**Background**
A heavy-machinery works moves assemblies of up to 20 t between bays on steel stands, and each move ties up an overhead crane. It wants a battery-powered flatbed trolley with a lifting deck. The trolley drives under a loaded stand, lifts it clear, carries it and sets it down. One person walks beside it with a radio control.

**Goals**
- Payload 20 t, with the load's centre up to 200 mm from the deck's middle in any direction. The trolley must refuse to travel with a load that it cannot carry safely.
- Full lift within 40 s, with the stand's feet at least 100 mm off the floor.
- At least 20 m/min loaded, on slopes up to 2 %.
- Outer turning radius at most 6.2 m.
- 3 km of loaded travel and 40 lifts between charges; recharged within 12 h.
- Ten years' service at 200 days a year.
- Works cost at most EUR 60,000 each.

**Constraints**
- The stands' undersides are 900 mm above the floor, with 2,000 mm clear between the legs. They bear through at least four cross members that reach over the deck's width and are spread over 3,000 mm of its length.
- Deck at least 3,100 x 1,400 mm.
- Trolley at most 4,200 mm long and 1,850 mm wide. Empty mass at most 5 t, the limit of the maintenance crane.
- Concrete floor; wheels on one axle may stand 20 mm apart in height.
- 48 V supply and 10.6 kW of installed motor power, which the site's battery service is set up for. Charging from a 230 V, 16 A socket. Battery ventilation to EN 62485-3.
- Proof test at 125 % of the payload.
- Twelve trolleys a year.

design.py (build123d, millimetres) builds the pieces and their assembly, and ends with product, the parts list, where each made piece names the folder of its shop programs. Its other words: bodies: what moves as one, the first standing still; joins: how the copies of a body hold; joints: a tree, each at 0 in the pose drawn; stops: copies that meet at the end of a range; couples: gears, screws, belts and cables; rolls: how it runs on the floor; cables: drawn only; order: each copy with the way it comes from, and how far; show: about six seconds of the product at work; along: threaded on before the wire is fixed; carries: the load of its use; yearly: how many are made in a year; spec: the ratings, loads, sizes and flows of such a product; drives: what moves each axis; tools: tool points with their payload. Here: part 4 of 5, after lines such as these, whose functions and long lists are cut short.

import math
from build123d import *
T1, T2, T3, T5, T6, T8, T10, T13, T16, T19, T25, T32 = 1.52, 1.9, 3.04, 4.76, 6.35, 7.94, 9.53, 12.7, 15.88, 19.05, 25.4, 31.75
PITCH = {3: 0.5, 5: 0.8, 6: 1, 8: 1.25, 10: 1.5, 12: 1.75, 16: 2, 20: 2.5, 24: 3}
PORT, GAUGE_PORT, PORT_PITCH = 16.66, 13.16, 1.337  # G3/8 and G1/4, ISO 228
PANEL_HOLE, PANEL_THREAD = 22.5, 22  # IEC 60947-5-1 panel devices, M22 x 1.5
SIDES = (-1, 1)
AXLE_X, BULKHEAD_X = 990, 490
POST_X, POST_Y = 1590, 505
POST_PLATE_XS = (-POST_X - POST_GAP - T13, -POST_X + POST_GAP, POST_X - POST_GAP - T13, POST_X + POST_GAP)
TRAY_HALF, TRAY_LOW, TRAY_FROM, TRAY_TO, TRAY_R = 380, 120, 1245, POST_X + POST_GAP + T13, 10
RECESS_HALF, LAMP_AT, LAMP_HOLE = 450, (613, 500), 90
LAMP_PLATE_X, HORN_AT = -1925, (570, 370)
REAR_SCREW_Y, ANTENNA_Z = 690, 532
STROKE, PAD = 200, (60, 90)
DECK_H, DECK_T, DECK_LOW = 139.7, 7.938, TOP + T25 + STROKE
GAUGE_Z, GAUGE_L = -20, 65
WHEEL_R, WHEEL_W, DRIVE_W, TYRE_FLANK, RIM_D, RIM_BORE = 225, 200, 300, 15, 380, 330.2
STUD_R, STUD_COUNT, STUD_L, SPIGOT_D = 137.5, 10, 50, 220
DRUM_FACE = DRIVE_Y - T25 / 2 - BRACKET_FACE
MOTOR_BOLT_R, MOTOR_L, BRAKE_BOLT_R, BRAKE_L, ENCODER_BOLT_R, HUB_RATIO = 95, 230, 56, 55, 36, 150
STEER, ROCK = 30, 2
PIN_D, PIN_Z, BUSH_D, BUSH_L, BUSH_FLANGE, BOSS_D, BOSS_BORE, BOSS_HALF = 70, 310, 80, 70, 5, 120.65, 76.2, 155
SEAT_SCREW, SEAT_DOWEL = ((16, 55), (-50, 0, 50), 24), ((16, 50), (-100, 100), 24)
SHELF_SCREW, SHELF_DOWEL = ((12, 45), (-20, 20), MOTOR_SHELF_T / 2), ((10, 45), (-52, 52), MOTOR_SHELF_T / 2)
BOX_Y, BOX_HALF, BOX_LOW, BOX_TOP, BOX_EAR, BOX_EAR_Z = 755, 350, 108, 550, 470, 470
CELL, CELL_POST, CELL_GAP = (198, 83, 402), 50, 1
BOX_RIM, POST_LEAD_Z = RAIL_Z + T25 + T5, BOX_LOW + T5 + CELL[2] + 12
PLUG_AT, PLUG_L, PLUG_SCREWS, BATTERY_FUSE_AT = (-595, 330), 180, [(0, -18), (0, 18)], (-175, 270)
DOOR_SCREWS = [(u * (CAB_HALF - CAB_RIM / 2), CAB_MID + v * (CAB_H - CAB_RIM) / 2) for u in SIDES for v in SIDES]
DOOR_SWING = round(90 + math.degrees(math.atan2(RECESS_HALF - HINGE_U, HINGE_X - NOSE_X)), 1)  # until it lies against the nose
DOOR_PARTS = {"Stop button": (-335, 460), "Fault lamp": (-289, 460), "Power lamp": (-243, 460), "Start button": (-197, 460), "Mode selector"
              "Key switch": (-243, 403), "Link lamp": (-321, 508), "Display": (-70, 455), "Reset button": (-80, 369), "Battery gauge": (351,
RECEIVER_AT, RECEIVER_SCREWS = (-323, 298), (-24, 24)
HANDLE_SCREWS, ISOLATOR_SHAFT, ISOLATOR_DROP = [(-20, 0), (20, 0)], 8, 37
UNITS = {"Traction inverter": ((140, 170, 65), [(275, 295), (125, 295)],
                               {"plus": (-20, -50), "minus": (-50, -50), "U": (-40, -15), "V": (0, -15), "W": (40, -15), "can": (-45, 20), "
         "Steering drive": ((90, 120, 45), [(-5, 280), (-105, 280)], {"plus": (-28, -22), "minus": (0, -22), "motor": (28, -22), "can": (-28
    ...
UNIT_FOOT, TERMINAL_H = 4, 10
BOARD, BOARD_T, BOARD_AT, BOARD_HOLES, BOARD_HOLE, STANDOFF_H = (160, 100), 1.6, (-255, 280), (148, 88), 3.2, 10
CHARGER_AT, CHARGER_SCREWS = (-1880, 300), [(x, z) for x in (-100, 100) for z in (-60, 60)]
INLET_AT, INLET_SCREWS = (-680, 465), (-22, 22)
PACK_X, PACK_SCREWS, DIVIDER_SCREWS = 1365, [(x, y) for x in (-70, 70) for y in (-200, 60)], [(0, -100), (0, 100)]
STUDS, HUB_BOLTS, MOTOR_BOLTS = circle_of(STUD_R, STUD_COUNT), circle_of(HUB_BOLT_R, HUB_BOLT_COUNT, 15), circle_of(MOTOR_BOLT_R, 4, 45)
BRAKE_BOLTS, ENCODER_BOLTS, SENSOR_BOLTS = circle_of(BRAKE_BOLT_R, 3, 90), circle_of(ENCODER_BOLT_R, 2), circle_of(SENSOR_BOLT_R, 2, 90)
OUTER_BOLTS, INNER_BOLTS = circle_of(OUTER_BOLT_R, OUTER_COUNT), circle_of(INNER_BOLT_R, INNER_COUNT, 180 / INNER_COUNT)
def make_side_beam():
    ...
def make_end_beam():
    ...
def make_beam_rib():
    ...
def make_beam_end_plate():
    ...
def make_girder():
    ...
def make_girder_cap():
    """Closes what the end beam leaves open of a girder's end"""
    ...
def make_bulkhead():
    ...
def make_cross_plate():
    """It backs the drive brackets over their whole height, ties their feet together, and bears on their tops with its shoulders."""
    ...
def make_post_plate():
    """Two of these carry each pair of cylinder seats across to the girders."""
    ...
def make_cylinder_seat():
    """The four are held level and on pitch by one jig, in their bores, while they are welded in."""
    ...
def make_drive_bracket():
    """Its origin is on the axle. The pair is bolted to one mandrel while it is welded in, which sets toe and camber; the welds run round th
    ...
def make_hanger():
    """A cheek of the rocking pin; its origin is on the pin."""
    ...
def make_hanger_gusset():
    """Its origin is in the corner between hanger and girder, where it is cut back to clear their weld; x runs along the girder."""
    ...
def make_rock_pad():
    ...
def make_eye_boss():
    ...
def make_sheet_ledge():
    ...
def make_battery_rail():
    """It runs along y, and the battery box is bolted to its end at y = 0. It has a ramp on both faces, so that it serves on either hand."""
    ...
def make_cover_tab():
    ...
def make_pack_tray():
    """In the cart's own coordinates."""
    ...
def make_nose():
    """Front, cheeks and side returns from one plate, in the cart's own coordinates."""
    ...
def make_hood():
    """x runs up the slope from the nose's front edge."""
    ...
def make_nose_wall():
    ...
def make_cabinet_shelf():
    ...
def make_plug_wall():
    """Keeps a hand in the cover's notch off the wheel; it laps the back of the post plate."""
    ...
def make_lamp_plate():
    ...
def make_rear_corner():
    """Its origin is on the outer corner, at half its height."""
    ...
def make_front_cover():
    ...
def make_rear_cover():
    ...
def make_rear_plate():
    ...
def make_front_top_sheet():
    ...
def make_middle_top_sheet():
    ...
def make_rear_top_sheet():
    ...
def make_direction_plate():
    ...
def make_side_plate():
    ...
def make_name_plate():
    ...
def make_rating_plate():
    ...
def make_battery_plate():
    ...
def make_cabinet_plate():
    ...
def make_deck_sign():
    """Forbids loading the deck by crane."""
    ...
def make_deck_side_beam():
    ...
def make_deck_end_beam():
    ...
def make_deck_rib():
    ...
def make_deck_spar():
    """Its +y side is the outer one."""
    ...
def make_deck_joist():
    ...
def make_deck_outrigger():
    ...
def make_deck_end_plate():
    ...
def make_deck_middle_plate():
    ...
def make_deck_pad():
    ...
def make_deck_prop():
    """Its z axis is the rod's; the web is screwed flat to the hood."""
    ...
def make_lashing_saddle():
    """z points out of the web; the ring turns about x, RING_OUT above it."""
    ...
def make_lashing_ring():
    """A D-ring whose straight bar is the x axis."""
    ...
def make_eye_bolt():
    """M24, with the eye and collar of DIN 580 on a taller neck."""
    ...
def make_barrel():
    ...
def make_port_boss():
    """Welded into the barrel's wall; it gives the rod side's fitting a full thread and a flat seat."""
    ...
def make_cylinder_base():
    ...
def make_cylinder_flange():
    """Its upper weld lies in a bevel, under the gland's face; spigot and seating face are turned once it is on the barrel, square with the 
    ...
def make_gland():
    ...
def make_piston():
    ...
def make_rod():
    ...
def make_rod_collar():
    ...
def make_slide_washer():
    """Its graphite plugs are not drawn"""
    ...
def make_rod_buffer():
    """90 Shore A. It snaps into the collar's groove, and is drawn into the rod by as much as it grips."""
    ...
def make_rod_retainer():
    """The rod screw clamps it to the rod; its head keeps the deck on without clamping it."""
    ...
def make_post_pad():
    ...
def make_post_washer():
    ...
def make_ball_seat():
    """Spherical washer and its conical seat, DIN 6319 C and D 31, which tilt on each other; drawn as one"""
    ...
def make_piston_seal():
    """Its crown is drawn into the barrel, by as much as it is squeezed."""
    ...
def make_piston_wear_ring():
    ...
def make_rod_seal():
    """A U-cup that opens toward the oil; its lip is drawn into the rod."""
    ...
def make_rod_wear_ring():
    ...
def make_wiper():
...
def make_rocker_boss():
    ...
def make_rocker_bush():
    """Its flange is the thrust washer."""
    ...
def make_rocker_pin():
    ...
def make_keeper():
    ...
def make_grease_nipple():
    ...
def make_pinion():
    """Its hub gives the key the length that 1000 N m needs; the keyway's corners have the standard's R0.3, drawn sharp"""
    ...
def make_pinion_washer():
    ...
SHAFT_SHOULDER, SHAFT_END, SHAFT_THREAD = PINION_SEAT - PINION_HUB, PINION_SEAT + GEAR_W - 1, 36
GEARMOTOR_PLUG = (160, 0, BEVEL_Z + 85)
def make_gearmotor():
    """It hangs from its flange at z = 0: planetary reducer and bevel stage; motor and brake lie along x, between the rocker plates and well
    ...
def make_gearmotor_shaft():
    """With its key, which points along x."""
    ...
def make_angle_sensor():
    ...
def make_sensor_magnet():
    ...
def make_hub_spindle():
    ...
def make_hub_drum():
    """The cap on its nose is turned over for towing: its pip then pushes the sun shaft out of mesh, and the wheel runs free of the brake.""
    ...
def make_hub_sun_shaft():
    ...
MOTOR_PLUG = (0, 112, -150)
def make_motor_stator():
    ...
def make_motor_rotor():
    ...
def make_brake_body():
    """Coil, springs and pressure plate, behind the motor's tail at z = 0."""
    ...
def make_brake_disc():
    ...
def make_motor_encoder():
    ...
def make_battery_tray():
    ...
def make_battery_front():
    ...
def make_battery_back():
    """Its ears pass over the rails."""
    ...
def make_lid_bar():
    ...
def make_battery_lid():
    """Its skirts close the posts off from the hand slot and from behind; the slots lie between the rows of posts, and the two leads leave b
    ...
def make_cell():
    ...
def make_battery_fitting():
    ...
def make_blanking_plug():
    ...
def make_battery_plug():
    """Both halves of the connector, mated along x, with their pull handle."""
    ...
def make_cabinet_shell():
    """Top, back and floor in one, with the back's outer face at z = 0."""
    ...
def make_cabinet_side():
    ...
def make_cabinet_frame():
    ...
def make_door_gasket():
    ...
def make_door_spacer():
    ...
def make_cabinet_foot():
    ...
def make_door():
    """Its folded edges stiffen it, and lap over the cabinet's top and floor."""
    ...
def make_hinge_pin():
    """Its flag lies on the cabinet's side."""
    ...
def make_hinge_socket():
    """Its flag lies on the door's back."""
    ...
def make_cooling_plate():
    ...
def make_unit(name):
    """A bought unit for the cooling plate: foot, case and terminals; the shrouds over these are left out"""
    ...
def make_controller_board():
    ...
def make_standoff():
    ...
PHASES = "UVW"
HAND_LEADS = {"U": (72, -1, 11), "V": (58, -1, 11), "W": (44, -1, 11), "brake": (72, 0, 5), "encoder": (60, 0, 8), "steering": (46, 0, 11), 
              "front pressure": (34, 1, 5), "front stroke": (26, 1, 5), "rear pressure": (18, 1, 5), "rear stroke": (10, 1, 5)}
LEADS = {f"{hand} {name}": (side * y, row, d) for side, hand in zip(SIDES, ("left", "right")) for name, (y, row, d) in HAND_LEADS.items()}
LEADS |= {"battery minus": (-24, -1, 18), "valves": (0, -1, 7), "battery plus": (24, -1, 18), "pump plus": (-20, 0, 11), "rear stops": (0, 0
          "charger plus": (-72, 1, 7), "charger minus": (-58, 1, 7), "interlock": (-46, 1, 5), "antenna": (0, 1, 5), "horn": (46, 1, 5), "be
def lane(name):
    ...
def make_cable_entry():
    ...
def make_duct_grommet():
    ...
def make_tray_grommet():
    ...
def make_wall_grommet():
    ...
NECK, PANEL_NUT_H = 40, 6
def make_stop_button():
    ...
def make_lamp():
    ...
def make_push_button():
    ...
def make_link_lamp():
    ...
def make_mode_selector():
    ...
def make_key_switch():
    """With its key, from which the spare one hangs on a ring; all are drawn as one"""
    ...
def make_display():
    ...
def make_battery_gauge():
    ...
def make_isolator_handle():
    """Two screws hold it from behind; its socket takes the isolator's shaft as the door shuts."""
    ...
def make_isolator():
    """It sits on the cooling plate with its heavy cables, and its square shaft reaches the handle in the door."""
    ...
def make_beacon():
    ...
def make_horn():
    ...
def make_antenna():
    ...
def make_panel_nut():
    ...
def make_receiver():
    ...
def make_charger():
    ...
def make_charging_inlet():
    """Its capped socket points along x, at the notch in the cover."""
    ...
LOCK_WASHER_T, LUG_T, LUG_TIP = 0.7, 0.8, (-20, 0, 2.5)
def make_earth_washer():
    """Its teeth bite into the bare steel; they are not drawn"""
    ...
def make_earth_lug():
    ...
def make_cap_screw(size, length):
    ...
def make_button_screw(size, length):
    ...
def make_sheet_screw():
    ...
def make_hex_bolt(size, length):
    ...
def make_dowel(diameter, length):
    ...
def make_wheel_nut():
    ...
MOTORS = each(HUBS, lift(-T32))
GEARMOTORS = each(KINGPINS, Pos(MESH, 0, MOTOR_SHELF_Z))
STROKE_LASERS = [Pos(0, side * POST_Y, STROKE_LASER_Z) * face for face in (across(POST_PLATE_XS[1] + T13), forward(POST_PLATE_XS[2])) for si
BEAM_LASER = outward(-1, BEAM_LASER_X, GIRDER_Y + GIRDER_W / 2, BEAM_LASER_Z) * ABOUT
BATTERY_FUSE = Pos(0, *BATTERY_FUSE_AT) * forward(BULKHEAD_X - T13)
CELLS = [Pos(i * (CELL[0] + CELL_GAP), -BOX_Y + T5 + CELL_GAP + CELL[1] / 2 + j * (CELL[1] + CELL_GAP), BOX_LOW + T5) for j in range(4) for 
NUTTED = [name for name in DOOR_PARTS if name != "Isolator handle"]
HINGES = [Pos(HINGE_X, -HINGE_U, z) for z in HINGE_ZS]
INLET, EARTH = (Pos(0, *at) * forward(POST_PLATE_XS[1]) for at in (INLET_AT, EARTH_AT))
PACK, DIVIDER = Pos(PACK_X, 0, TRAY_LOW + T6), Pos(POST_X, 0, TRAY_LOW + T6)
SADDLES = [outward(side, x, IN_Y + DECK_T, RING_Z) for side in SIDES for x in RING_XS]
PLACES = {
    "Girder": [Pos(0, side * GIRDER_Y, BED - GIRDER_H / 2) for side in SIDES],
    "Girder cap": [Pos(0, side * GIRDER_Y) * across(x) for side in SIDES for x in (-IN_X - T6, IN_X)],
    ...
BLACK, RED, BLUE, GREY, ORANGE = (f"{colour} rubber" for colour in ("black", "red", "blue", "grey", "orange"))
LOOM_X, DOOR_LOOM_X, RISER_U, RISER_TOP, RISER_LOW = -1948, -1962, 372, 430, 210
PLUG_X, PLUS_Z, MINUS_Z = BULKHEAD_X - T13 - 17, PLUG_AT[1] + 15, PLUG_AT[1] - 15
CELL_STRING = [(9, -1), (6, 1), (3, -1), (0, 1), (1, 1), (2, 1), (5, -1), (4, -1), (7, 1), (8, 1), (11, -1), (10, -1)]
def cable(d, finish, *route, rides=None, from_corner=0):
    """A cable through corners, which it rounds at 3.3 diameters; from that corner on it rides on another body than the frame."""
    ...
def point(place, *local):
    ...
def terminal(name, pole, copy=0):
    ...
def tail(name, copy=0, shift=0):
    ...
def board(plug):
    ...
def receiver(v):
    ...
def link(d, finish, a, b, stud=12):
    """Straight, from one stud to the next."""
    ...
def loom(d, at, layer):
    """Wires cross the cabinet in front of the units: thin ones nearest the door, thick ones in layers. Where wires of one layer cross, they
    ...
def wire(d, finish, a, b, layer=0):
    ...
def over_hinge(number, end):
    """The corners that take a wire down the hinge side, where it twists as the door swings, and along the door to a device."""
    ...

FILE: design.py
def lead(name, finish, start, leaves_at, *route, layer=0, **more):
    """From a terminal in the cabinet through the cable entry, along the duct to x = leaves_at, and on."""
    d, (y, z) = LEADS[name][2], lane(name)
    return cable(d, finish, start, loom(d, start, layer), loom(d, Vector(0, y, z), layer), (leaves_at, y, z), *route, **more)

def drive_cables(k, side, hand):
    inverter, servo = (lambda pole: terminal("Traction inverter", pole, k)), (lambda pole: terminal("Steering drive", pole, k))
    box, brake, encoder = point(MOTORS[k], 0, 97, MOTOR_PLUG[2] - 40), point(PLACES["Brake body"][k], -39 * side, 52, -40), point(PLACES["Motor encoder"][k], -29 * side, 0, -20)
    steer_plug, sensor = point(GEARMOTORS[k], *GEARMOTOR_PLUG), point(PLACES["Angle sensor"][k], 32, 0, 18)
    y = {name: lane(f"{hand} {name}")[0] for name in HAND_LEADS}
    return [
        *[lead(f"{hand} {phase}", ORANGE, inverter(phase), x, (x, y[phase], box.Z), (x, box.Y, box.Z), layer=n) for n, phase in enumerate(PHASES) for x in [box.X + 16 * (n - 1)]],
        lead(f"{hand} brake", BLACK, inverter("brake"), brake.X, (brake.X, y["brake"], 380), (brake.X, brake.Y, 340), brake),
        lead(f"{hand} encoder", GREY, inverter("encoder"), encoder.X + 45, (encoder.X + 45, y["encoder"], 330), (encoder.X + 45, encoder.Y, WHEEL_R), encoder),
        lead(f"{hand} steering", ORANGE, servo("motor"), AXLE_X, (AXLE_X, y["steering"], 410), (AXLE_X, steer_plug.Y, 380), steer_plug, layer=3, rides="rocker", from_corner=-2),
        lead(f"{hand} angle", GREY, servo("angle"), AXLE_X - 40, (AXLE_X - 40, y["angle"], 425), (AXLE_X - 40, side * 250, 425), (AXLE_X, side * 250, sensor.Z), sensor, rides="rocker", from_corner=-3),
        wire(11, RED, terminal("Fuse box", f"{hand} traction"), inverter("plus"), 3),
        wire(11, BLUE, terminal("Negative bar", f"{hand} traction"), inverter("minus"), k - 1),
        wire(5, RED, terminal("Fuse box", f"{hand} steering"), servo("plus")),
        wire(5, BLUE, terminal("Negative bar", f"{hand} steering"), servo("minus")),
        wire(4, GREY, terminal("Safety relay", "drives"), inverter("stop")),
        wire(4, GREY, terminal("Safety relay", "drives"), servo("stop")),
    ]


def battery_cables(way):
    """The links that put one box's cells in series, and its two leads, which pass behind the box and under the rail to the plug: plus above, minus below."""
    height = POST_LEAD_Z - BOX_LOW - T5
    post = lambda k, end: point(way * CELLS[k], end * CELL_POST, 0, height)
    cables = [link(18, BLACK, post(k, -end), post(*following), 24) for (k, end), following in zip(CELL_STRING, CELL_STRING[1:])]
    (first, plus), (last, last_plus) = CELL_STRING[0], CELL_STRING[-1]
    for k, end, back_y, run_x, run_z, plug_z in ((first, plus, -345, 345, 430, PLUS_Z), (last, -last_plus, -320, 335, 395, MINUS_Z)):
        x, y, z = point(CELLS[k], end * CELL_POST, 12, height)
        corners = [(x, y, z), (x, back_y, z), (run_x, back_y, run_z), (run_x, -750, run_z), (PLUG_X, -750, plug_z), (PLUG_X, PLUG_AT[0] - PLUG_L / 2, plug_z)]
        cables.append(cable(18, BLACK, *[point(way, *p) for p in corners]))
    return cables


def hoses(k, side):
    """For the two cylinders of one side: from the divider to the holding valve, back from the rod side, and the pilot line that opens the valve for lowering; and one of the pack's two hoses."""
    valve, port = (lambda post, at=VALVE_NIPPLE: point(PLACES["Holding valve"][post], *at)), (lambda post, at=TEE_RUN: point(PLACES["Port fitting"][post], *at))
    pilots = [(port(post, TEE_BRANCH), valve(post, VALVE_PILOT)) for post in (k, k + 2)]
    out, back, top, duct_z = POST_X + 25, POST_X - 25, TRAY_LOW + T6 + DIVIDER_H, 560
    rear_y, front_y, low, high = side * DIVIDER_YS[3], side * DIVIDER_YS[2], valve(k).Z, port(k).Z
    line, loop_x, loop_y, loop_z = ("return", "pressure")[k], POST_PLATE_XS[2] - 13, side * 215, 432
    pack, divider = point(PACK, *PACK_PORTS[line]), point(DIVIDER, *DIVIDER_PORTS[line])
    return [
        cable(14, BLACK, (out, rear_y, top), (out, rear_y, 325), (POST_X, side * 260, 325), (POST_X, side * 300, low), valve(k + 2)),
        cable(14, BLACK, (back, rear_y, top), (back, rear_y, 420), (POST_X, side * 270, 420), (POST_X, side * 350, high), port(k + 2)),
        cable(14, BLACK, (out, front_y, top), (out, front_y, duct_z), (-1470, side * 40, duct_z), (-POST_X - 40, side * 88, duct_z), (-POST_X, side * 88, low), valve(k)),
        cable(14, BLACK, (back, front_y, top), (back, front_y, duct_z - 22), (-1470, side * 58, duct_z), (-POST_X + 10, side * 88, duct_z), (-POST_X + 10, side * 88, 420),
              (-POST_X, side * 270, 420), (-POST_X, side * 350, high), port(k)),
        *[cable(8, BLACK, tee, (tee.X, tee.Y, 400), (pilot.X, tee.Y, 300), (pilot.X, tee.Y, pilot.Z), pilot) for tee, pilot in pilots],
        cable(14, BLACK, pack, (pack.X, pack.Y, loop_z), (loop_x, loop_y, loop_z), (loop_x, loop_y, divider.Z), (divider.X, loop_y, divider.Z), divider),
    ]


def sensor_cables(k, side, hand):
    """From the board to the pressure sensors and the lasers of one side's two posts."""
    front_gauge, rear_gauge = (point(place, 0, 0, GAUGE_L) for place in PLACES["Pressure sensor"][k::2])
    front_laser, rear_laser = (point(place, *LASER_PLUG) for place in STROKE_LASERS[k::2])
    high, low, under, out = lane(f"{hand} front pressure")[1], front_gauge.Z, 455, side * 630
    routes = {"front pressure": [(-1709, side * 320, high), (-1709, side * 320, low), (-1650, side * 400, low), (-1650, out, low), (-POST_X, out, low), front_gauge],
              "front stroke": [(-1701, side * 435, high), (-1701, side * 435, 350), (-1540, side * 435, 350), (front_laser.X, front_laser.Y, 350), front_laser],
              "rear pressure": [(1440, lane(f"{hand} rear pressure")[0], under), (1440, out, under), (1440, out, low), (POST_X, out, low), rear_gauge],
              "rear stroke": [(1455, lane(f"{hand} rear stroke")[0], under), (1455, side * 440, under), (rear_laser.X, rear_laser.Y, 420), rear_laser]}
    return [lead(f"{hand} {name}", GREY, board(f"{hand} posts"), route[0][0], *route) for name, route in routes.items()]


def other_cables():
    plug_y, relay = PLUG_AT[0] + PLUG_L / 2, lambda pole: terminal("Safety relay", pole)
    pack, high_z = (lambda name: point(PACK, *PACK_PORTS[name])), lane("interlock")[1]
    beam = point(BEAM_LASER, *LASER_PLUG)
    stop_x, inlet, charger_y = POST_X + 42, point(INLET, -30, 0, 32), -RECESS_HALF - 40
    left_stop, left_link, right_link = tail("Stop button", 1, -4), tail("Stop button", 1, 4), tail("Stop button", 2, 4)
    earth, lug = point(INLET, -30, -20, 20), point(PLACES["Earth lug"][0], *LUG_TIP)
    fuse_out, fuse_in = (point(BATTERY_FUSE, *at, UNITS["Main fuse"][0][2] + TERMINAL_H) for at in UNITS["Main fuse"][2].values())
    can = [board("can"), *[terminal(name, "can", k) for name in ("Steering drive", "Traction inverter") for k in (1, 0)]]
    antenna_y, antenna_z = lane("antenna")
    return [
        lead("battery plus", RED, terminal("Main fuse", "in"), PLUG_X, (PLUG_X, lane("battery plus")[0], PLUS_Z), (PLUG_X, plug_y, PLUS_Z)),
        lead("battery minus", BLUE, terminal("Negative bar", "battery"), -420, (-420, lane("battery minus")[0], MINUS_Z), (-PLUG_X, 300, MINUS_Z), (-PLUG_X, -plug_y, MINUS_Z), layer=-1),
        # The left box's minus goes through the battery fuse to the right box's plus
        cable(18, BLACK, (PLUG_X, plug_y, MINUS_Z), (PLUG_X, -400, MINUS_Z), (335, -300, fuse_in.Z), (335, fuse_in.Y, fuse_in.Z), fuse_in),
        cable(18, BLACK, fuse_out, (330, fuse_out.Y, fuse_out.Z), (-PLUG_X, 100, PLUS_Z), (-PLUG_X, -plug_y, PLUS_Z)),
        link(18, RED, terminal("Main fuse", "out"), terminal("Isolator", "in")),
        link(18, RED, terminal("Isolator", "out"), terminal("Contactor", "in")),
        link(18, RED, terminal("Contactor", "out"), terminal("Fuse box", "in")),
        link(11, RED, terminal("Fuse box", "pump"), terminal("Pump contactor", "in")),
        lead("pump plus", RED, terminal("Pump contactor", "out"), PACK_X - 70, (PACK_X - 70, lane("pump plus")[0], 410), (PACK_X, pack("plus").Y, 410), pack("plus")),
        lead("pump minus", BLUE, terminal("Negative bar", "pump"), PACK_X + 30, (PACK_X + 30, lane("pump minus")[0], 410), (pack("minus").X, pack("minus").Y, 410), pack("minus")),
        lead("valves", GREY, board("valves"), PACK_X, pack("valves")),
        lead("rear stops", GREY, relay("channels"), stop_x, (stop_x, 0, 400), (stop_x, -400, 400), (stop_x, left_stop.Y, left_stop.Z), left_stop),
        cable(7, GREY, left_link, (stop_x, left_link.Y, left_link.Z), (stop_x, left_link.Y, 410), (stop_x + 12, 0, 410), (stop_x, right_link.Y, 410), (stop_x, right_link.Y, right_link.Z), right_link),
        lead("beam", GREY, board("beam"), 910, (910, lane("beam")[0], 440), (910, beam.Y, 440), (910, beam.Y, 640), (beam.X, beam.Y, 640), beam),
        *[lead(name, finish, start, x, (x, charger_y, high_z), (end_x, charger_y, 460), (end_x, charger_y, CHARGER_AT[1] + 80)) for name, finish, start, x, end_x in (
            ("charger plus", RED, terminal("Control fuse", "charger"), -1736, -1840), ("charger minus", BLUE, terminal("Negative bar", "charger"), -1726, -1815),
            ("interlock", GREY, relay("channels"), -1717, -1790))],
        cable(3, "green rubber", earth, (earth.X, -620, earth.Z), (lug.X, -620, lug.Z), lug),
        cable(8, BLACK, inlet, (inlet.X, -600, inlet.Z), (inlet.X, -600, 340), (-1715, -600, 340), (-1715, charger_y, 340), (CHARGER_AT[0] + 120, charger_y, 340)),
        cable(LEADS["antenna"][2], BLACK, tail("Antenna"), (1540, 0, ANTENNA_Z), (1480, antenna_y, antenna_z), (LOOM_X, antenna_y, antenna_z), *over_hinge(0, receiver(-20)), rides="door", from_corner=-4),
        lead("beacon", GREY, board("beacon"), -1738, (-1738, LAMP_AT[0], high_z), (-1800, *LAMP_AT), tail("Beacon")),
        lead("horn", GREY, board("horn"), -1722, (-1722, HORN_AT[0], high_z), (-1800, *HORN_AT), tail("Horn")),
        wire(8, RED, terminal("Isolator", "out"), terminal("Control fuse", "in")),
        wire(4, RED, terminal("Control fuse", "control"), terminal("Converter", "plus")),
        wire(4, BLUE, terminal("Negative bar", "control"), terminal("Converter", "minus")),
        wire(4, GREY, board("supply"), relay("supply")),
        wire(4, RED, terminal("Control fuse", "control"), terminal("Pre-charge unit", "in")),
        wire(4, RED, terminal("Pre-charge unit", "out"), terminal("Contactor", "out")),
        wire(4, GREY, relay("main"), terminal("Pre-charge unit", "enable")),
        wire(4, GREY, terminal("Pre-charge unit", "coil"), terminal("Contactor", "coil")),
        wire(4, GREY, board("pump"), relay("pump")),
        wire(4, GREY, relay("pump"), terminal("Pump contactor", "coil")),
        wire(4, GREY, relay("reset"), terminal("Contactor", "mirror")),
        wire(4, GREY, terminal("Contactor", "mirror"), terminal("Pump contactor", "mirror")),
        *[wire(4, GREY, a, b) for a, b in zip(can, can[1:])],
    ]


def copies(name, piece):
    return [place * piece for place in PLACES[name]]


if __name__ == "__main__":
    assembly = Compound(children=[
        *copies("Girder", make_girder()),  # Girder
        *copies("Girder cap", make_girder_cap()),  # Girder cap
        *copies("Side beam", make_side_beam()),  # Side beam
        *copies("End beam", make_end_beam()),  # End beam
        *copies("Beam rib", make_beam_rib()),  # Beam rib
        *copies("Beam end plate", make_beam_end_plate()),  # Beam end plate
        *copies("Post plate", make_post_plate()),  # Post plate
        *copies("Cross plate", make_cross_plate()),  # Cross plate
        *copies("Bulkhead", make_bulkhead()),  # Bulkhead
        *copies("Cylinder seat", make_cylinder_seat()),  # Cylinder seat
        *copies("Drive bracket", make_drive_bracket()),  # Drive bracket
        *copies("Hanger", make_hanger()),  # Hanger
        *copies("Hanger gusset", make_hanger_gusset()),  # Hanger gusset
        *copies("Rock pad", make_rock_pad()),  # Rock pad
        *copies("Eye boss", make_eye_boss()),  # Eye boss
        *copies("Sheet ledge", make_sheet_ledge()),  # Sheet ledge
        *copies("Battery rail", make_battery_rail()),  # Battery rail
        *copies("Cover tab", make_cover_tab()),  # Cover tab
        *copies("Plug wall", make_plug_wall()),  # Plug wall
        *copies("Pack tray", make_pack_tray()),  # Pack tray
        *copies("Nose", make_nose()),  # Nose
        *copies("Hood", make_hood()),  # Hood
        *copies("Deck prop", make_deck_prop()),  # Deck prop
        *copies("Prop screw", make_hex_bolt(6, 16)),  # Prop screw
        *copies("Nose wall", make_nose_wall()),  # Nose wall
        *copies("Cabinet shelf", make_cabinet_shelf()),  # Cabinet shelf
        *copies("Lamp plate", make_lamp_plate()),  # Lamp plate
        *copies("Rear corner", make_rear_corner()),  # Rear corner
        *copies("Front cover", make_front_cover()),  # Front cover
        *copies("Rear cover", make_rear_cover()),  # Rear cover
        *copies("Cover screw", make_button_screw(8, 12)),  # Cover screw
        *copies("Rear plate", make_rear_plate()),  # Rear plate
        *copies("Rear plate screw", make_button_screw(8, 16)),  # Rear plate screw
        *copies("Front top sheet", make_front_top_sheet()),  # Front top sheet
        *copies("Middle top sheet", make_middle_top_sheet()),  # Middle top sheet
        *copies("Rear top sheet", make_rear_top_sheet()),  # Rear top sheet
        *copies("Sheet screw", make_sheet_screw()),  # Sheet screw
        *copies("Eye bolt", make_eye_bolt()),  # Eye bolt
        *copies("Direction plate", make_direction_plate()),  # Direction plate
        *copies("Side plate", make_side_plate()),  # Side plate
        *copies("Name plate", make_name_plate()),  # Name plate
        *copies("Rating plate", make_rating_plate()),  # Rating plate
        *copies("Rating screw", make_button_screw(5, 8)),  # Rating screw
        *copies("Battery plate", make_battery_plate()),  # Battery plate
        *copies("Cabinet plate", make_cabinet_plate()),  # Cabinet plate
        *copies("Deck sign", make_deck_sign()),  # Deck sign
        *copies("Deck spar", make_deck_spar()),  # Deck spar
        *copies("Deck joist", make_deck_joist()),  # Deck joist
        *copies("Deck outrigger", make_deck_outrigger()),  # Deck outrigger
        *copies("Deck side beam", make_deck_side_beam()),  # Deck side beam
        *copies("Deck end beam", make_deck_end_beam()),  # Deck end beam
        *copies("Deck rib", make_deck_rib()),  # Deck rib
        *copies("Deck end plate", make_deck_end_plate()),  # Deck end plate
        *copies("Deck middle plate", make_deck_middle_plate()),  # Deck middle plate
        *copies("Deck pad", make_deck_pad()),  # Deck pad
        *copies("Lashing saddle", make_lashing_saddle()),  # Lashing saddle
        *copies("Lashing ring", make_lashing_ring()),  # Lashing ring
        *copies("Barrel", make_barrel()),  # Barrel
        *copies("Cylinder base", make_cylinder_base()),  # Cylinder base
        *copies("Cylinder flange", make_cylinder_flange()),  # Cylinder flange
        *copies("Flange screw", make_cap_screw(16, 50)),  # Flange screw
        *copies("Gland", make_gland()),  # Gland
        *copies("Gland screw", make_cap_screw(10, 40)),  # Gland screw
        *copies("Gland O-ring", make_o_ring(74, 3)),  # Gland O-ring
        *copies("Gland back-up ring", make_gland_back_up_ring()),  # Gland back-up ring
        *copies("Rod seal", make_rod_seal()),  # Rod seal
        *copies("Rod wear ring", make_rod_wear_ring()),  # Rod wear ring
        *copies("Wiper", make_wiper()),  # Wiper
        *copies("Piston", make_piston()),  # Piston
        *copies("Piston seal", make_piston_seal()),  # Piston seal
        *copies("Piston wear ring", make_piston_wear_ring()),  # Piston wear ring
        *copies("Piston O-ring", make_o_ring(26, 3)),  # Piston O-ring
        *copies("Piston screw", make_cap_screw(16, 45)),  # Piston screw
        *copies("Rod", make_rod()),  # Rod
        *copies("Ball seat", make_ball_seat()),  # Ball seat
        *copies("Slide washer", make_slide_washer()),  # Slide washer
        *copies("Rod collar", make_rod_collar()),  # Rod collar
        *copies("Rod buffer", make_rod_buffer()),  # Rod buffer
        *copies("Post pad", make_post_pad()),  # Post pad
        *copies("Rod retainer", make_rod_retainer()),  # Rod retainer
        *copies("Rod screw", make_cap_screw(16, 80)),  # Rod screw
        *copies("Post washer", make_post_washer()),  # Post washer
        *copies("Post bolt", make_hex_bolt(12, 40)),  # Post bolt
        *copies("Holding valve", make_holding_valve()),  # Holding valve
        *copies("Port boss", make_port_boss()),  # Port boss
        *copies("Port fitting", make_port_fitting()),  # Port fitting
        *copies("Pressure sensor", make_pressure_sensor()),  # Pressure sensor
        *copies("Laser sensor", make_laser_sensor()),  # Laser sensor
        *copies("Laser screw", make_cap_screw(5, 35)),  # Laser screw
        *copies("Power pack", make_power_pack()),  # Power pack
        *copies("Flow divider", make_flow_divider()),  # Flow divider
        *copies("Pack bolt", make_hex_bolt(10, 20)),  # Pack bolt
        *copies("Wheel rim", make_wheel_rim()),  # Wheel rim
        *copies("Tyre", make_tyre(WHEEL_W)),  # Tyre
        *copies("Tyre band", make_tyre_band(WHEEL_W)),  # Tyre band
        *copies("Drive rim", make_drive_rim()),  # Drive rim
        *copies("Drive tyre", make_tyre(DRIVE_W)),  # Drive tyre
        *copies("Drive tyre band", make_tyre_band(DRIVE_W)),  # Drive tyre band
        *copies("Drive disc", make_drive_disc()),  # Drive disc
        *copies("Wheel nut", make_wheel_nut()),  # Wheel nut
        *copies("Hub spindle", make_hub_spindle()),  # Hub spindle
        *copies("Hub drum", make_hub_drum()),  # Hub drum
        *copies("Hub sun shaft", make_hub_sun_shaft()),  # Hub sun shaft
        *copies("Hub screw", make_cap_screw(16, 55)),  # Hub screw
        *copies("Motor stator", make_motor_stator()),  # Motor stator
        *copies("Motor rotor", make_motor_rotor()),  # Motor rotor
        *copies("Motor screw", make_cap_screw(12, 35)),  # Motor screw
        *copies("Brake body", make_brake_body()),  # Brake body
        *copies("Brake disc", make_brake_disc()),  # Brake disc
        *copies("Brake screw", make_cap_screw(6, 65)),  # Brake screw
        *copies("Motor encoder", make_motor_encoder()),  # Motor encoder
        *copies("Encoder screw", make_cap_screw(5, 12)),  # Encoder screw
        *copies("Rocker plate", make_rocker_plate()),  # Rocker plate
        *copies("Rocker boss", make_rocker_boss()),  # Rocker boss
        *copies("Grease nipple", make_grease_nipple()),  # Grease nipple
        *copies("Rocker bush", make_rocker_bush()),  # Rocker bush
        *copies("Rocker pin", make_rocker_pin()),  # Rocker pin
        *copies("Keeper", make_keeper()),  # Keeper
        *copies("Keeper bolt", make_hex_bolt(12, 30)),  # Keeper bolt
        *copies("Ring seat", make_ring_seat()),  # Ring seat
        *copies("Seat dowel", make_dowel(*SEAT_DOWEL[0])),  # Seat dowel
        *copies("Seat screw", make_cap_screw(*SEAT_SCREW[0])),  # Seat screw
        *copies("Motor shelf", make_motor_shelf()),  # Motor shelf
        *copies("Shelf dowel", make_dowel(*SHELF_DOWEL[0])),  # Shelf dowel
        *copies("Shelf screw", make_cap_screw(*SHELF_SCREW[0])),  # Shelf screw
        *copies("Slewing race", make_slewing_race()),  # Slewing race
        *copies("Race screw", make_cap_screw(12, 65)),  # Race screw
        *copies("Slewing gear", make_slewing_gear()),  # Slewing gear
        *copies("Gear screw", make_cap_screw(12, 45)),  # Gear screw
        *copies("Fork crown", make_fork_crown()),  # Fork crown
        *copies("Fork ear", make_fork_ear()),  # Fork ear
        *copies("Fork leg", make_fork_leg()),  # Fork leg
        *copies("Sensor magnet", make_sensor_magnet()),  # Sensor magnet
        *copies("Angle sensor", make_angle_sensor()),  # Angle sensor
        *copies("Sensor screw", make_cap_screw(5, 12)),  # Sensor screw
        *copies("Gearmotor", make_gearmotor()),  # Gearmotor
        *copies("Gearmotor screw", make_cap_screw(12, 35)),  # Gearmotor screw
        *copies("Gearmotor shaft", make_gearmotor_shaft()),  # Gearmotor shaft
        *copies("Pinion", make_pinion()),  # Pinion
        *copies("Pinion washer", make_pinion_washer()),  # Pinion washer
        *copies("Pinion bolt", make_hex_bolt(16, 35)),  # Pinion bolt
        *copies("Pinion guard", make_pinion_guard()),  # Pinion guard
        *copies("Guard side", make_guard_side()),  # Guard side
        *copies("Guard screw", make_button_screw(6, 12)),  # Guard screw
        *copies("Ring guard", make_ring_guard()),  # Ring guard
        *copies("Wheel hub", make_wheel_hub()),  # Wheel hub
        *copies("Free disc", make_free_disc()),  # Free disc
        *copies("Bearing cup", make_bearing_cup()),  # Bearing cup
        *copies("Bearing cone", make_bearing_cone()),  # Bearing cone
        *copies("Hub seal", make_hub_seal()),  # Hub seal
        *copies("Seal sleeve", make_seal_sleeve()),  # Seal sleeve
        *copies("Bearing spacer", make_bearing_spacer()),  # Bearing spacer
        *copies("Axle", make_axle()),  # Axle
        *copies("Axle washer", make_axle_washer()),  # Axle washer
        *copies("Axle bolt", make_hex_bolt(16, 40)),  # Axle bolt
        *copies("Battery tray", make_battery_tray()),  # Battery tray
        *copies("Battery front", make_battery_front()),  # Battery front
        *copies("Battery back", make_battery_back()),  # Battery back
        *copies("Lid bar", make_lid_bar()),  # Lid bar
        *copies("Battery lid", make_battery_lid()),  # Battery lid
        *copies("Lid screw", make_button_screw(5, 12)),  # Lid screw
        *copies("Battery bolt", make_hex_bolt(12, 30)),  # Battery bolt
        *copies("Battery fitting", make_battery_fitting()),  # Battery fitting
        *copies("Blanking plug", make_blanking_plug()),  # Blanking plug
        *copies("Box stop bolt", make_hex_bolt(10, 40)),  # Box stop bolt
        *copies("Cell", make_cell()),  # Cell
        *copies("Battery plug", make_battery_plug()),  # Battery plug
        *copies("Battery fuse", make_unit("Main fuse")),  # Battery fuse
        *copies("Fuse screw", make_cap_screw(5, 10)),  # Fuse screw
        *copies("Plug screw", make_cap_screw(8, 30)),  # Plug screw
        *copies("Cabinet shell", make_cabinet_shell()),  # Cabinet shell
        *copies("Cabinet side", make_cabinet_side()),  # Cabinet side
        *copies("Cabinet frame", make_cabinet_frame()),  # Cabinet frame
        *copies("Cabinet foot", make_cabinet_foot()),  # Cabinet foot
        *copies("Cabinet bolt", make_hex_bolt(8, 20)),  # Cabinet bolt
        *copies("Door gasket", make_door_gasket()),  # Door gasket
        *copies("Door spacer", make_door_spacer()),  # Door spacer
        *copies("Door", make_door()),  # Door
        *copies("Door screw", make_button_screw(6, 16)),  # Door screw
        *copies("Hinge pin", make_hinge_pin()),  # Hinge pin
        *copies("Hinge socket", make_hinge_socket()),  # Hinge socket
        *copies("Cooling plate", make_cooling_plate()),  # Cooling plate
        *copies("Plate screw", make_button_screw(6, 8)),  # Plate screw
        *copies("Cable entry", make_cable_entry()),  # Cable entry
        *copies("Duct grommet", make_duct_grommet()),  # Duct grommet
        *copies("Tray grommet", make_tray_grommet()),  # Tray grommet
        *copies("Traction inverter", make_unit("Traction inverter")),  # Traction inverter
        *copies("Steering drive", make_unit("Steering drive")),  # Steering drive
        *copies("Fuse box", make_unit("Fuse box")),  # Fuse box
        *copies("Contactor", make_unit("Contactor")),  # Contactor
        *copies("Pump contactor", make_unit("Pump contactor")),  # Pump contactor
        *copies("Pre-charge unit", make_unit("Pre-charge unit")),  # Pre-charge unit
        *copies("Main fuse", make_unit("Main fuse")),  # Main fuse
        *copies("Control fuse", make_unit("Control fuse")),  # Control fuse
        *copies("Converter", make_unit("Converter")),  # Converter
        *copies("Safety relay", make_unit("Safety relay")),  # Safety relay
        *copies("Negative bar", make_unit("Negative bar")),  # Negative bar
        *copies("Unit screw", make_cap_screw(5, 10)),  # Unit screw
        *copies("Standoff", make_standoff()),  # Standoff
        *copies("Controller board", make_controller_board()),  # Controller board
        *copies("Board screw", make_cap_screw(3, 6)),  # Board screw
        *copies("Stop button", make_stop_button()),  # Stop button
        *copies("Fault lamp", make_lamp()),  # Fault lamp
        *copies("Power lamp", make_lamp()),  # Power lamp
        *copies("Start button", make_push_button()),  # Start button
        *copies("Mode selector", make_mode_selector()),  # Mode selector
        *copies("Key switch", make_key_switch()),  # Key switch
        *copies("Link lamp", make_link_lamp()),  # Link lamp
        *copies("Display", make_display()),  # Display
        *copies("Reset button", make_push_button()),  # Reset button
        *copies("Battery gauge", make_battery_gauge()),  # Battery gauge
        *copies("Isolator handle", make_isolator_handle()),  # Isolator handle
        *copies("Handle screw", make_button_screw(5, 10)),  # Handle screw
        *copies("Isolator", make_isolator()),  # Isolator
        *copies("Panel nut", make_panel_nut()),  # Panel nut
        *copies("Receiver", make_receiver()),  # Receiver
        *copies("Receiver screw", make_button_screw(5, 16)),  # Receiver screw
        *copies("Beacon", make_beacon()),  # Beacon
        *copies("Horn", make_horn()),  # Horn
        *copies("Antenna", make_antenna()),  # Antenna
        *copies("Charger", make_charger()),  # Charger
        *copies("Charger screw", make_button_screw(6, 16)),  # Charger screw
        *copies("Wall grommet", make_wall_grommet()),  # Wall grommet
        *copies("Earth washer", make_earth_washer()),  # Earth washer
        *copies("Earth lug", make_earth_lug()),  # Earth lug
        *copies("Earth screw", make_hex_bolt(6, 12)),  # Earth screw
        *copies("Charging inlet", make_charging_inlet()),  # Charging inlet
        *copies("Inlet screw", make_cap_screw(8, 30)),  # Inlet screw
    ])


def all_of(*names):
    return [f"{name}-{k + 1}" for name in names for k in range(len(PLACES[name]))]


def share(k, parts, *names):
    """The copies that belong to the k-th of several like units."""
    return [copy for name in names for count in [len(PLACES[name]) // parts] for copy in all_of(name)[k * count:(k + 1) * count]]


def one(name, k=0):
    return f"{name}-{k + 1}"


# Pieces
DARK, YELLOW, LIGHT = "#2c3542 paint", "#f6c21c paint", "#c4c4c0 paint"
S355, S235, ALLOY = "structural steel S355", "mild steel S235", "alloy steel 42CrMo4"
MADE = [
    (S355, DARK, "Girder, Side beam, End beam, Beam rib, Post plate, Cross plate, Bulkhead, Cylinder seat, Drive bracket, Hanger, Hanger gusset, Rock pad, Eye boss, Battery rail, Deck spar, "
                 "Deck joist, Deck outrigger, Deck side beam, Deck end beam, Deck rib, Deck end plate, Deck middle plate, Deck pad, Post pad, Barrel, Cylinder base, Port boss, Cylinder flange, Rocker plate, "
                 "Rocker boss, Ring seat, Motor shelf"),
    (S235, DARK, "Girder cap, Beam end plate, Sheet ledge, Cover tab, Pack tray, Nose, Hood, Nose wall, Cabinet shelf, Lamp plate, Rear corner, Rear plate, Front top sheet, Middle top sheet, "
                 "Rear top sheet, Battery tray, Battery front, Battery back, Lid bar, Plug wall"),
    (S235, YELLOW, "Front cover, Rear cover"),
    (S355, YELLOW, "Wheel rim, Drive rim, Drive disc, Free disc, Wheel hub, Fork crown, Fork ear, Fork leg, Deck prop"),
    ("steel DC01", YELLOW, "Ring guard, Pinion guard, Guard side"),
    ("steel DC01", LIGHT, "Cabinet shell, Cabinet side, Door"),
    (S235, LIGHT, "Cabinet frame, Cabinet foot"),
    (S355, "zinc steel", "Rod retainer, Keeper, Axle washer, Pinion washer"),
    ("steel C45", "#c9a227 zinc steel", "Rod collar"),
    (ALLOY, "chrome", "Rod"),
    ("steel C45", "blackened steel", "Seal sleeve, Bearing spacer"),
    (ALLOY, "blackened steel", "Axle, Rocker pin"),
    ("case-hardening steel 16MnCr5", "blackened steel", "Pinion"),
    ("cast iron", "blackened steel", "Gland, Piston"),
    ("phosphor bronze", "phosphor bronze", "Rocker bush"),
    ("aluminium 5052-H32", YELLOW, "Direction plate, Side plate, Deck sign"),
    ("aluminium 5052-H32", "black paint", "Name plate, Rating plate"),
    ("aluminium 5052-H32", "aluminium", "Battery plate, Cabinet plate, Cooling plate"),
    ("foam", "black rubber", "Door gasket"),
    ("TPU", "black rubber", "Rod buffer"),
    ("PP V0", "black plastic", "Battery lid"),
    ("FR4", "green", "Controller board"),
]

STANDARD = {
    "Cover screw": "ISO7380 M8x12", "Rear plate screw": "ISO7380 M8x16", "Sheet screw": "ISO10642 M6x16", "Flange screw": "ISO4762 M16x50", "Gland screw": "ISO4762 M10x40",
    "Piston screw": "ISO4762 M16x45", "Rod screw": "ISO4762 M16x80", "Post bolt": "ISO4017 M12x40", "Pack bolt": "ISO4017 M10x20", "Wheel nut": "ISO4032 M20", "Hub screw": "ISO4762 M16x55",
    "Motor screw": "ISO4762 M12x35", "Brake screw": "ISO4762 M6x65", "Encoder screw": "ISO4762 M5x12", "Keeper bolt": "ISO4017 M12x30", "Race screw": "ISO4762 M12x65",
    "Gear screw": "ISO4762 M12x45", "Sensor screw": "ISO4762 M5x12", "Gearmotor screw": "ISO4762 M12x35", "Pinion bolt": "ISO4017 M16x35", "Axle bolt": "ISO4017 M16x40",
    "Battery bolt": "ISO4017 M12x30", "Plug screw": "ISO4762 M8x30", "Cabinet bolt": "ISO4017 M8x20", "Door screw": "ISO7380 M6x16", "Plate screw": "ISO7380 M6x8",
    "Unit screw": "ISO4762 M5x10", "Board screw": "ISO4762 M3x6", "Receiver screw": "ISO7380 M5x16", "Charger screw": "ISO7380 M6x16", "Inlet screw": "ISO4762 M8x30",
    "Gland O-ring": "ORING 74x3", "Piston O-ring": "ORING 26x3", "Guard screw": "ISO7380 M6x12", "Earth screw": "ISO4017 M6x12", "Fuse screw": "ISO4762 M5x10",
    "Box stop bolt": "ISO4017 M10x40", "Handle screw": "ISO7380 M5x10", "Rating screw": "ISO7380 M5x8", "Lid screw": "ISO7380 M5x12", "Laser screw": "ISO4762 M5x35",
    "Seat screw": "ISO4762 M16x55", "Seat dowel": "ISO2338 16x50", "Shelf screw": "ISO4762 M12x45", "Shelf dowel": "ISO2338 10x45",
    "Prop screw": "ISO4017 M6x16",
}


def threads(male, size, points, start, end, pitch=None):
    return [{"male": male, "d": size, "pitch": pitch or PITCH[size], "from": [x, y, start], "to": [x, y, end]} for x, y in points]


def bought(name, finish, material, grams, thread_list=None, **more):
    return {"bought": name, "finish": finish, "material": material, "grams": grams, **({"threads": thread_list} if thread_list else {}), **more}


def on_panel(name, finish, grams):
    return bought(name, finish, "PC", grams, threads(True, PANEL_THREAD, CENTRE, 0, -18, 1.5))


CENTRE = [(0, 0)]
HUB_DRIVE, MOTOR = "planetary wheel reducer 150:1, 3500 N m, on tapered roller bearings for 12000 kg, with towing disconnect", "induction motor 48 V 3 kW 2650 rpm with winding sensor"
BRAKE, GEARMOTOR = "spring-applied disc brake 24 V 25 W 20 N m with hand release", "right-angle geared servo motor 48 V 0.8 kW 500:1 with brake, 1000 N m"
SLEWING, ROLLER_BEARING, LASHING = "four-point slewing bearing 392 x 165 x 46, 96 teeth module 4, sealed, with centring bores", "tapered roller bearing 32212, 60 x 110 x 29.75", "weld-on lashing ring, 5 t"
TYRE, DRIVE_TYRE = "press-on polyurethane tyre 450 x 200 - 380, 95 Shore A, 7500 kg", "press-on polyurethane tyre 450 x 300 - 380, 95 Shore A, 11250 kg"
BOUGHT = {
    "Eye bolt": bought("tall lifting eye bolt M24, 1.8 t", "zinc steel", "steel", 950, threads(True, 24, CENTRE, 0, -40)),
    "Lashing saddle": bought(LASHING, "#8d8794 paint", "steel", 1300),
    "Lashing ring": bought(LASHING, "#4c5665 paint", "steel", 1400),
    "Rod seal": bought("rod seal 56 x 66 x 8, polyurethane", "blue rubber", "TPU", 9),
    "Wiper": bought("wiper seal 56 x 66 x 7, NBR in a steel case", "black rubber", "rubber NBR", 8),
    "Piston seal": bought("piston seal 80 x 70 x 8, polyurethane", "blue rubber", "TPU", 12),
    "Gland back-up ring": bought("back-up ring 75.2 x 80 x 1.4, PTFE, scarf-cut", "white plastic", "PTFE", 1.8, flexible=True),
    "Rod wear ring": bought("split guide ring 56 x 59 x 14.8, fabric laminate", "brown plastic", "phenolic laminate", 5, flexible=True),
    "Piston wear ring": bought("split guide ring 80 x 77 x 9.8, fabric laminate", "brown plastic", "phenolic laminate", 5, flexible=True),
    "Ball seat": bought("spherical washer and seat DIN 6319 C and D 31", "blackened steel", "steel", 260),
    "Slide washer": bought("self-lubricating thrust washer 42 x 66 x 2, high-strength bronze with graphite plugs, 100 MPa", "phosphor bronze", "phosphor bronze", 30),
    "Post washer": bought("heavy washer DIN 6340 M12, 13 x 35 x 5", "blackened steel", "steel", 33),
    "Holding valve": bought("pilot-operated holding valve G3/8, 250 bar, with sealed swivel stud and G1/4 gauge port", "zinc steel", "steel", 1000, threads(True, PORT, CENTRE, 0, 12, PORT_PITCH)
                            + [{"male": False, "d": GAUGE_PORT, "pitch": PORT_PITCH, "from": list(VALVE_GAUGE), "to": [VALVE_GAUGE[0] + 15, 0, GAUGE_Z]}]),
    "Port fitting": bought("adjustable run tee G3/8 with sealed stud", "zinc steel", "steel", 110, threads(True, PORT, CENTRE, 0, -12, PORT_PITCH)),
    "Pressure sensor": bought("pressure sensor 24 V, 0 to 250 bar, 4 to 20 mA, G1/4 with sealed stud", "stainless steel", "stainless steel 304", 90, threads(True, GAUGE_PORT, CENTRE, 0, -12, PORT_PITCH)),
    "Laser sensor": bought("laser distance sensor 24 V, 50 to 500 mm, 4 to 20 mA, IP67", "black plastic", "aluminium", 120),
    "Power pack": bought("hydraulic power pack 48 V 3 kW, 8 L/min, relief valve at 135 bar, 15 L tank, with filter, hand pump and valves with manual override", "#30343a paint", "steel", 50000, threads(False, 10, PACK_SCREWS, 0, 18)),
    "Flow divider": bought("gear flow divider, four sections, each with its relief valve at 210 bar, with return manifold", "aluminium", "aluminium", 8000, threads(False, 10, DIVIDER_SCREWS, 0, 18)),
    "Tyre": bought(TYRE, "#35322f rubber", "TPU", 8700),
    "Tyre band": bought(TYRE, "blackened steel", "steel", 11400),
    "Drive tyre": bought(DRIVE_TYRE, "#35322f rubber", "TPU", 13300),
    "Drive tyre band": bought(DRIVE_TYRE, "blackened steel", "steel", 17100),
    "Hub spindle": bought(HUB_DRIVE, "#30343a paint", "steel", 52000, threads(False, 16, HUB_BOLTS, 0, 26) + threads(False, 12, MOTOR_BOLTS, -T32, 26 - T32)),
    "Hub drum": bought(HUB_DRIVE, YELLOW, "steel", 50000, threads(True, 20, STUDS, DRUM_FACE, DRUM_FACE + STUD_L)),
    "Hub sun shaft": bought(HUB_DRIVE, "steel", "steel", 2000),
    "Motor stator": bought(MOTOR, "aluminium", "aluminium", 18000, threads(False, 6, BRAKE_BOLTS, -MOTOR_L, 16 - MOTOR_L)),
    "Motor rotor": bought(MOTOR, "steel", "steel", 7500),
    "Brake body": bought(BRAKE, "zinc steel", "steel", 3800, threads(False, 5, ENCODER_BOLTS, -BRAKE_L, 10 - BRAKE_L)),
    "Brake disc": bought(BRAKE, "#6b5b4b plastic", "steel", 400),
    "Motor encoder": bought("incremental hollow-shaft encoder 24 V, 1024 lines", "black plastic", "aluminium", 250),
    "Grease nipple": bought("grease nipple DIN 71412 M8", "zinc steel", "steel", 6, threads(True, 8, CENTRE, 0, -7)),
    "Slewing race": bought(SLEWING, "blackened steel", "steel", 9000, threads(False, 12, INNER_BOLTS, 0, -28)),
    "Slewing gear": bought(SLEWING, "blackened steel", "steel", 18500),
    "Sensor magnet": bought("position magnet M12 for an angle sensor", "stainless steel", "stainless steel 304", 120, threads(True, 12, CENTRE, 0, -16)),
    "Angle sensor": bought("absolute angle encoder 24 V, contactless", "black plastic", "aluminium", 180),
    "Gearmotor": bought(GEARMOTOR, "#d8401c paint", "steel", 30000),
    "Gearmotor shaft": bought(GEARMOTOR, "steel", "steel", 2000, threads(False, 16, CENTRE, SHAFT_END, SHAFT_END - SHAFT_THREAD)),
    "Bearing cup": bought(ROLLER_BEARING, "steel", "steel", 400),
    "Bearing cone": bought(ROLLER_BEARING, "steel", "steel", 750),
    "Hub seal": bought("radial lip seal 75 x 110 x 12, NBR", "black rubber", "rubber NBR", 60),
    "Cell": bought("lead-acid traction cell 2 V 320 Ah, 4 PzS, with insulated bolt-on connectors", "#d9d6c8 plastic", "PP", 19500),
    "Battery fitting": bought("watering and vent coupling M12", "#d8d8d8 plastic", "PP", 15, threads(True, 12, CENTRE, 0, -T5)),
    "Blanking plug": bought("blanking plug M8", "zinc steel", "steel", 4, threads(True, 8, CENTRE, 0, -T5)),
    "Battery plug": bought("battery connector 320 A 48 V, keyed, both halves", "grey plastic", "PC", 700, threads(False, 8, PLUG_SCREWS, 0, 20)),
    "Cable entry": bought("split cable entry grommet, 35 ways", "black rubber", "rubber EPDM", 90),
    "Wall grommet": bought("open grommet 54 x 48 for 6 mm plate", "black rubber", "rubber EPDM", 12),
    "Duct grommet": bought("edge grommet for 13 mm plate", "black rubber", "rubber EPDM", 50),
    "Tray grommet": bought("edge grommet for 6 mm plate", "black rubber", "rubber EPDM", 35),
    "Hinge pin": bought("pin half of a weld-on lift-off hinge 14 x 70", LIGHT, "steel", 110),
    "Hinge socket": bought("socket half of a weld-on lift-off hinge 14 x 70", LIGHT, "steel", 75),
    "Door spacer": bought("spacer 6.4 x 12 x 5.5", "aluminium", "aluminium", 1.2),
    "Traction inverter": bought("traction inverter 48 V 250 A with CAN, brake output and safe torque off", "black plastic", "aluminium", 1900),
    "Steering drive": bought("servo drive 48 V 50 A with CAN, brake output and safe torque off", "#3a4c6b plastic", "aluminium", 600),
    "Fuse box": bought("fuse box 80 V: 2 x 125 A, 100 A, 2 x 30 A", "black plastic", "PBT-GF30 V0", 450),
    "Contactor": bought("contactor 48 V 400 A, coil 24 V, with mirror contact", "black plastic", "PBT-GF30 V0", 900),
    "Pump contactor": bought("contactor 48 V 150 A, coil 24 V, with mirror contact", "black plastic", "PBT-GF30 V0", 550),
    "Pre-charge unit": bought("pre-charge unit 48 V, 10 ohms, with voltage monitor and 24 V coil output", "aluminium", "aluminium", 300),
    "Main fuse": bought("main fuse 80 V 300 A in its holder", "#c9c4b4 plastic", "PBT-GF30 V0", 200),
    "Battery fuse": bought("battery fuse 80 V 300 A in its holder", "#c9c4b4 plastic", "PBT-GF30 V0", 200),
    "Control fuse": bought("fuse block 80 V: 50 A and 10 A", "black plastic", "PBT-GF30 V0", 60),
    "Converter": bought("DC converter 48 V to 24 V 300 W, fused", "aluminium", "aluminium", 500),
    "Safety relay": bought("two-channel safety relay 24 V with feedback loop", "yellow plastic", "PC V0", 250),
    "Negative bar": bought("busbar 400 A on insulators", "copper", "copper", 300),
    "Standoff": bought("hexagon spacer M3 x 10, male and female", "brass", "brass", 2, threads(True, 3, CENTRE, 0, -5) + threads(False, 3, CENTRE, STANDOFF_H, STANDOFF_H - 7)),
    "Stop button": on_panel("emergency stop button 22 mm, two contacts", "#b0201c plastic", 60),
    "Fault lamp": on_panel("pilot lamp 22 mm 24 V, amber", "#e07818 plastic", 20),
    "Power lamp": on_panel("pilot lamp 22 mm 24 V, white", "white plastic", 20),
    "Link lamp": on_panel("pilot lamp 22 mm 24 V, flat", "black plastic", 15),
    "Start button": on_panel("push button 22 mm, metal", "chrome", 40),
    "Reset button": on_panel("push button 22 mm, black", "black plastic", 30),
    "Mode selector": on_panel("selector switch 22 mm", "black plastic", 35),
    "Key switch": on_panel("key switch 22 mm with two keys", "chrome", 70),
    "Display": on_panel("diagnostic display 24 V with CAN, 22 mm mounting", "#23262e plastic", 180),
    "Battery gauge": on_panel("battery gauge 48 V, 22 mm mounting", "black plastic", 40),
    "Isolator handle": bought("door-coupled handle for an 8 mm square shaft", "black plastic", "PC", 90, threads(False, 5, HANDLE_SCREWS, 0, 10)),
    "Isolator": bought("battery isolator switch 48 V 400 A, base-mounted, with 8 mm square shaft", "black plastic", "PBT-GF30 V0", 900),
    "Panel nut": bought("panel nut M22 x 1.5", "black plastic", "PA6-GF30", 3, threads(False, PANEL_THREAD, CENTRE, 0, PANEL_NUT_H, 1.5)),
    "Beacon": on_panel("flashing beacon 24 V 5 W, amber", "#f0a010 plastic", 200),
    "Horn": on_panel("horn 24 V 10 W", "black plastic", 250),
    "Antenna": on_panel("puck antenna 868 MHz, 22 mm mounting", "black plastic", 60),
    "Receiver": bought("radio receiver 24 V with CAN and two stop contacts", "grey plastic", "PC", 400, threads(False, 5, [(0, v) for v in RECEIVER_SCREWS], 0, -15)),
    "Charger": bought("on-board charger 230 V to 48 V 35 A, with input fuse and two interlock contacts", "aluminium", "aluminium", 5000, threads(False, 6, CHARGER_SCREWS, 0, 12)),
    "Earth lug": bought("ring cable lug DIN 46234, M6 for 2.5 mm2", "zinc steel", "copper", 1.5),
    "Earth washer": bought("toothed lock washer DIN 6798 A 6.4", "zinc steel", "steel", 0.4),
    "Charging inlet": bought("charging inlet IEC 60309 230 V 16 A with cap", "#c8ccd0 plastic", "PA6", 250, threads(False, 8, [(0, v) for v in INLET_SCREWS], 0, 20)),
}
PIECES = {name: {"folder": name.lower().replace(" ", "_"), "material": material, "finish": finish} for material, finish, names in MADE for name in names.split(", ")}
PIECES |= {name: {"bought": size} for name, size in STANDARD.items()} | BOUGHT
for name in ("Door screw", "Receiver screw", "Cover screw", "Rating screw"):
    PIECES[name]["finish"] = "zinc steel"

# Bodies and joints
HANDS = list(enumerate(zip(SIDES, ("left", "right"))))
RINGS = range(len(SADDLES))
DOOR_SCREW_JOINTS, UNSCREWED = [f"door screw {k + 1}" for k in range(len(DOOR_SCREWS))], 8 * 360
BODIES = {
    "frame": all_of("Girder"),
    "deck": all_of("Deck spar", "Deck joist", "Deck outrigger", "Deck side beam", "Deck end beam", "Deck rib", "Deck end plate", "Deck middle plate", "Deck pad", "Lashing saddle",
                   "Piston", "Piston seal", "Piston wear ring", "Piston O-ring", "Piston screw", "Rod", "Ball seat", "Slide washer", "Rod collar", "Rod buffer", "Post pad", "Rod retainer", "Rod screw",
                   "Post washer", "Post bolt", "Deck sign"),
    "rocker": all_of("Rocker plate", "Rocker boss", "Grease nipple", "Rocker bush", "Ring seat", "Motor shelf", "Slewing race", "Race screw", "Angle sensor", "Sensor screw", "Gearmotor", "Gearmotor screw",
                     "Seat dowel", "Seat screw", "Shelf dowel", "Shelf screw", "Pinion guard", "Guard side", "Guard screw"),
    **{f"lashing ring {k + 1}": [one("Lashing ring", k)] for k in RINGS},
    "door": all_of("Door", "Hinge socket", "Door spacer", "Cabinet plate", "Handle screw", "Receiver", "Receiver screw") + [one(name) for name in DOOR_PARTS] + all_of("Panel nut")[:len(NUTTED)],
    **{name: [screw] for name, screw in zip(DOOR_SCREW_JOINTS, all_of("Door screw"))},
}
JOINTS = [
    {"name": "lift", "type": "slide", "on": "frame", "moves": "deck", "at": [0, 0, DECK_LOW], "axis": [0, 0, 1], "range": [-STROKE, 0]},
    {"name": "rocking beam", "type": "hinge", "on": "frame", "moves": "rocker", "at": [AXLE_X, 0, PIN_Z], "axis": [1, 0, 0], "range": [-ROCK, ROCK], "holds_by": "load"},
    {"name": "door", "type": "hinge", "on": "frame", "moves": "door", "at": list(HINGES[0].position), "axis": [0, 0, 1], "range": [0, DOOR_SWING], "holds_by": "hand",
     "after": dict.fromkeys(DOOR_SCREW_JOINTS, UNSCREWED)},
    *[{"name": name, "type": "screw", "on": "frame", "moves": name, "at": list(place.position), "axis": [-1, 0, 0], "pitch": PITCH[6], "range": [0, UNSCREWED], "comes_out": True}
      for name, place in zip(DOOR_SCREW_JOINTS, PLACES["Door screw"])],
]
COUPLES, DRIVES = [], [{"joint": "lift", "by": ["Barrel-1", "Rod-1"], "rated": 231000, "peak": 271000, "speed": 6.6, "brake": True}]
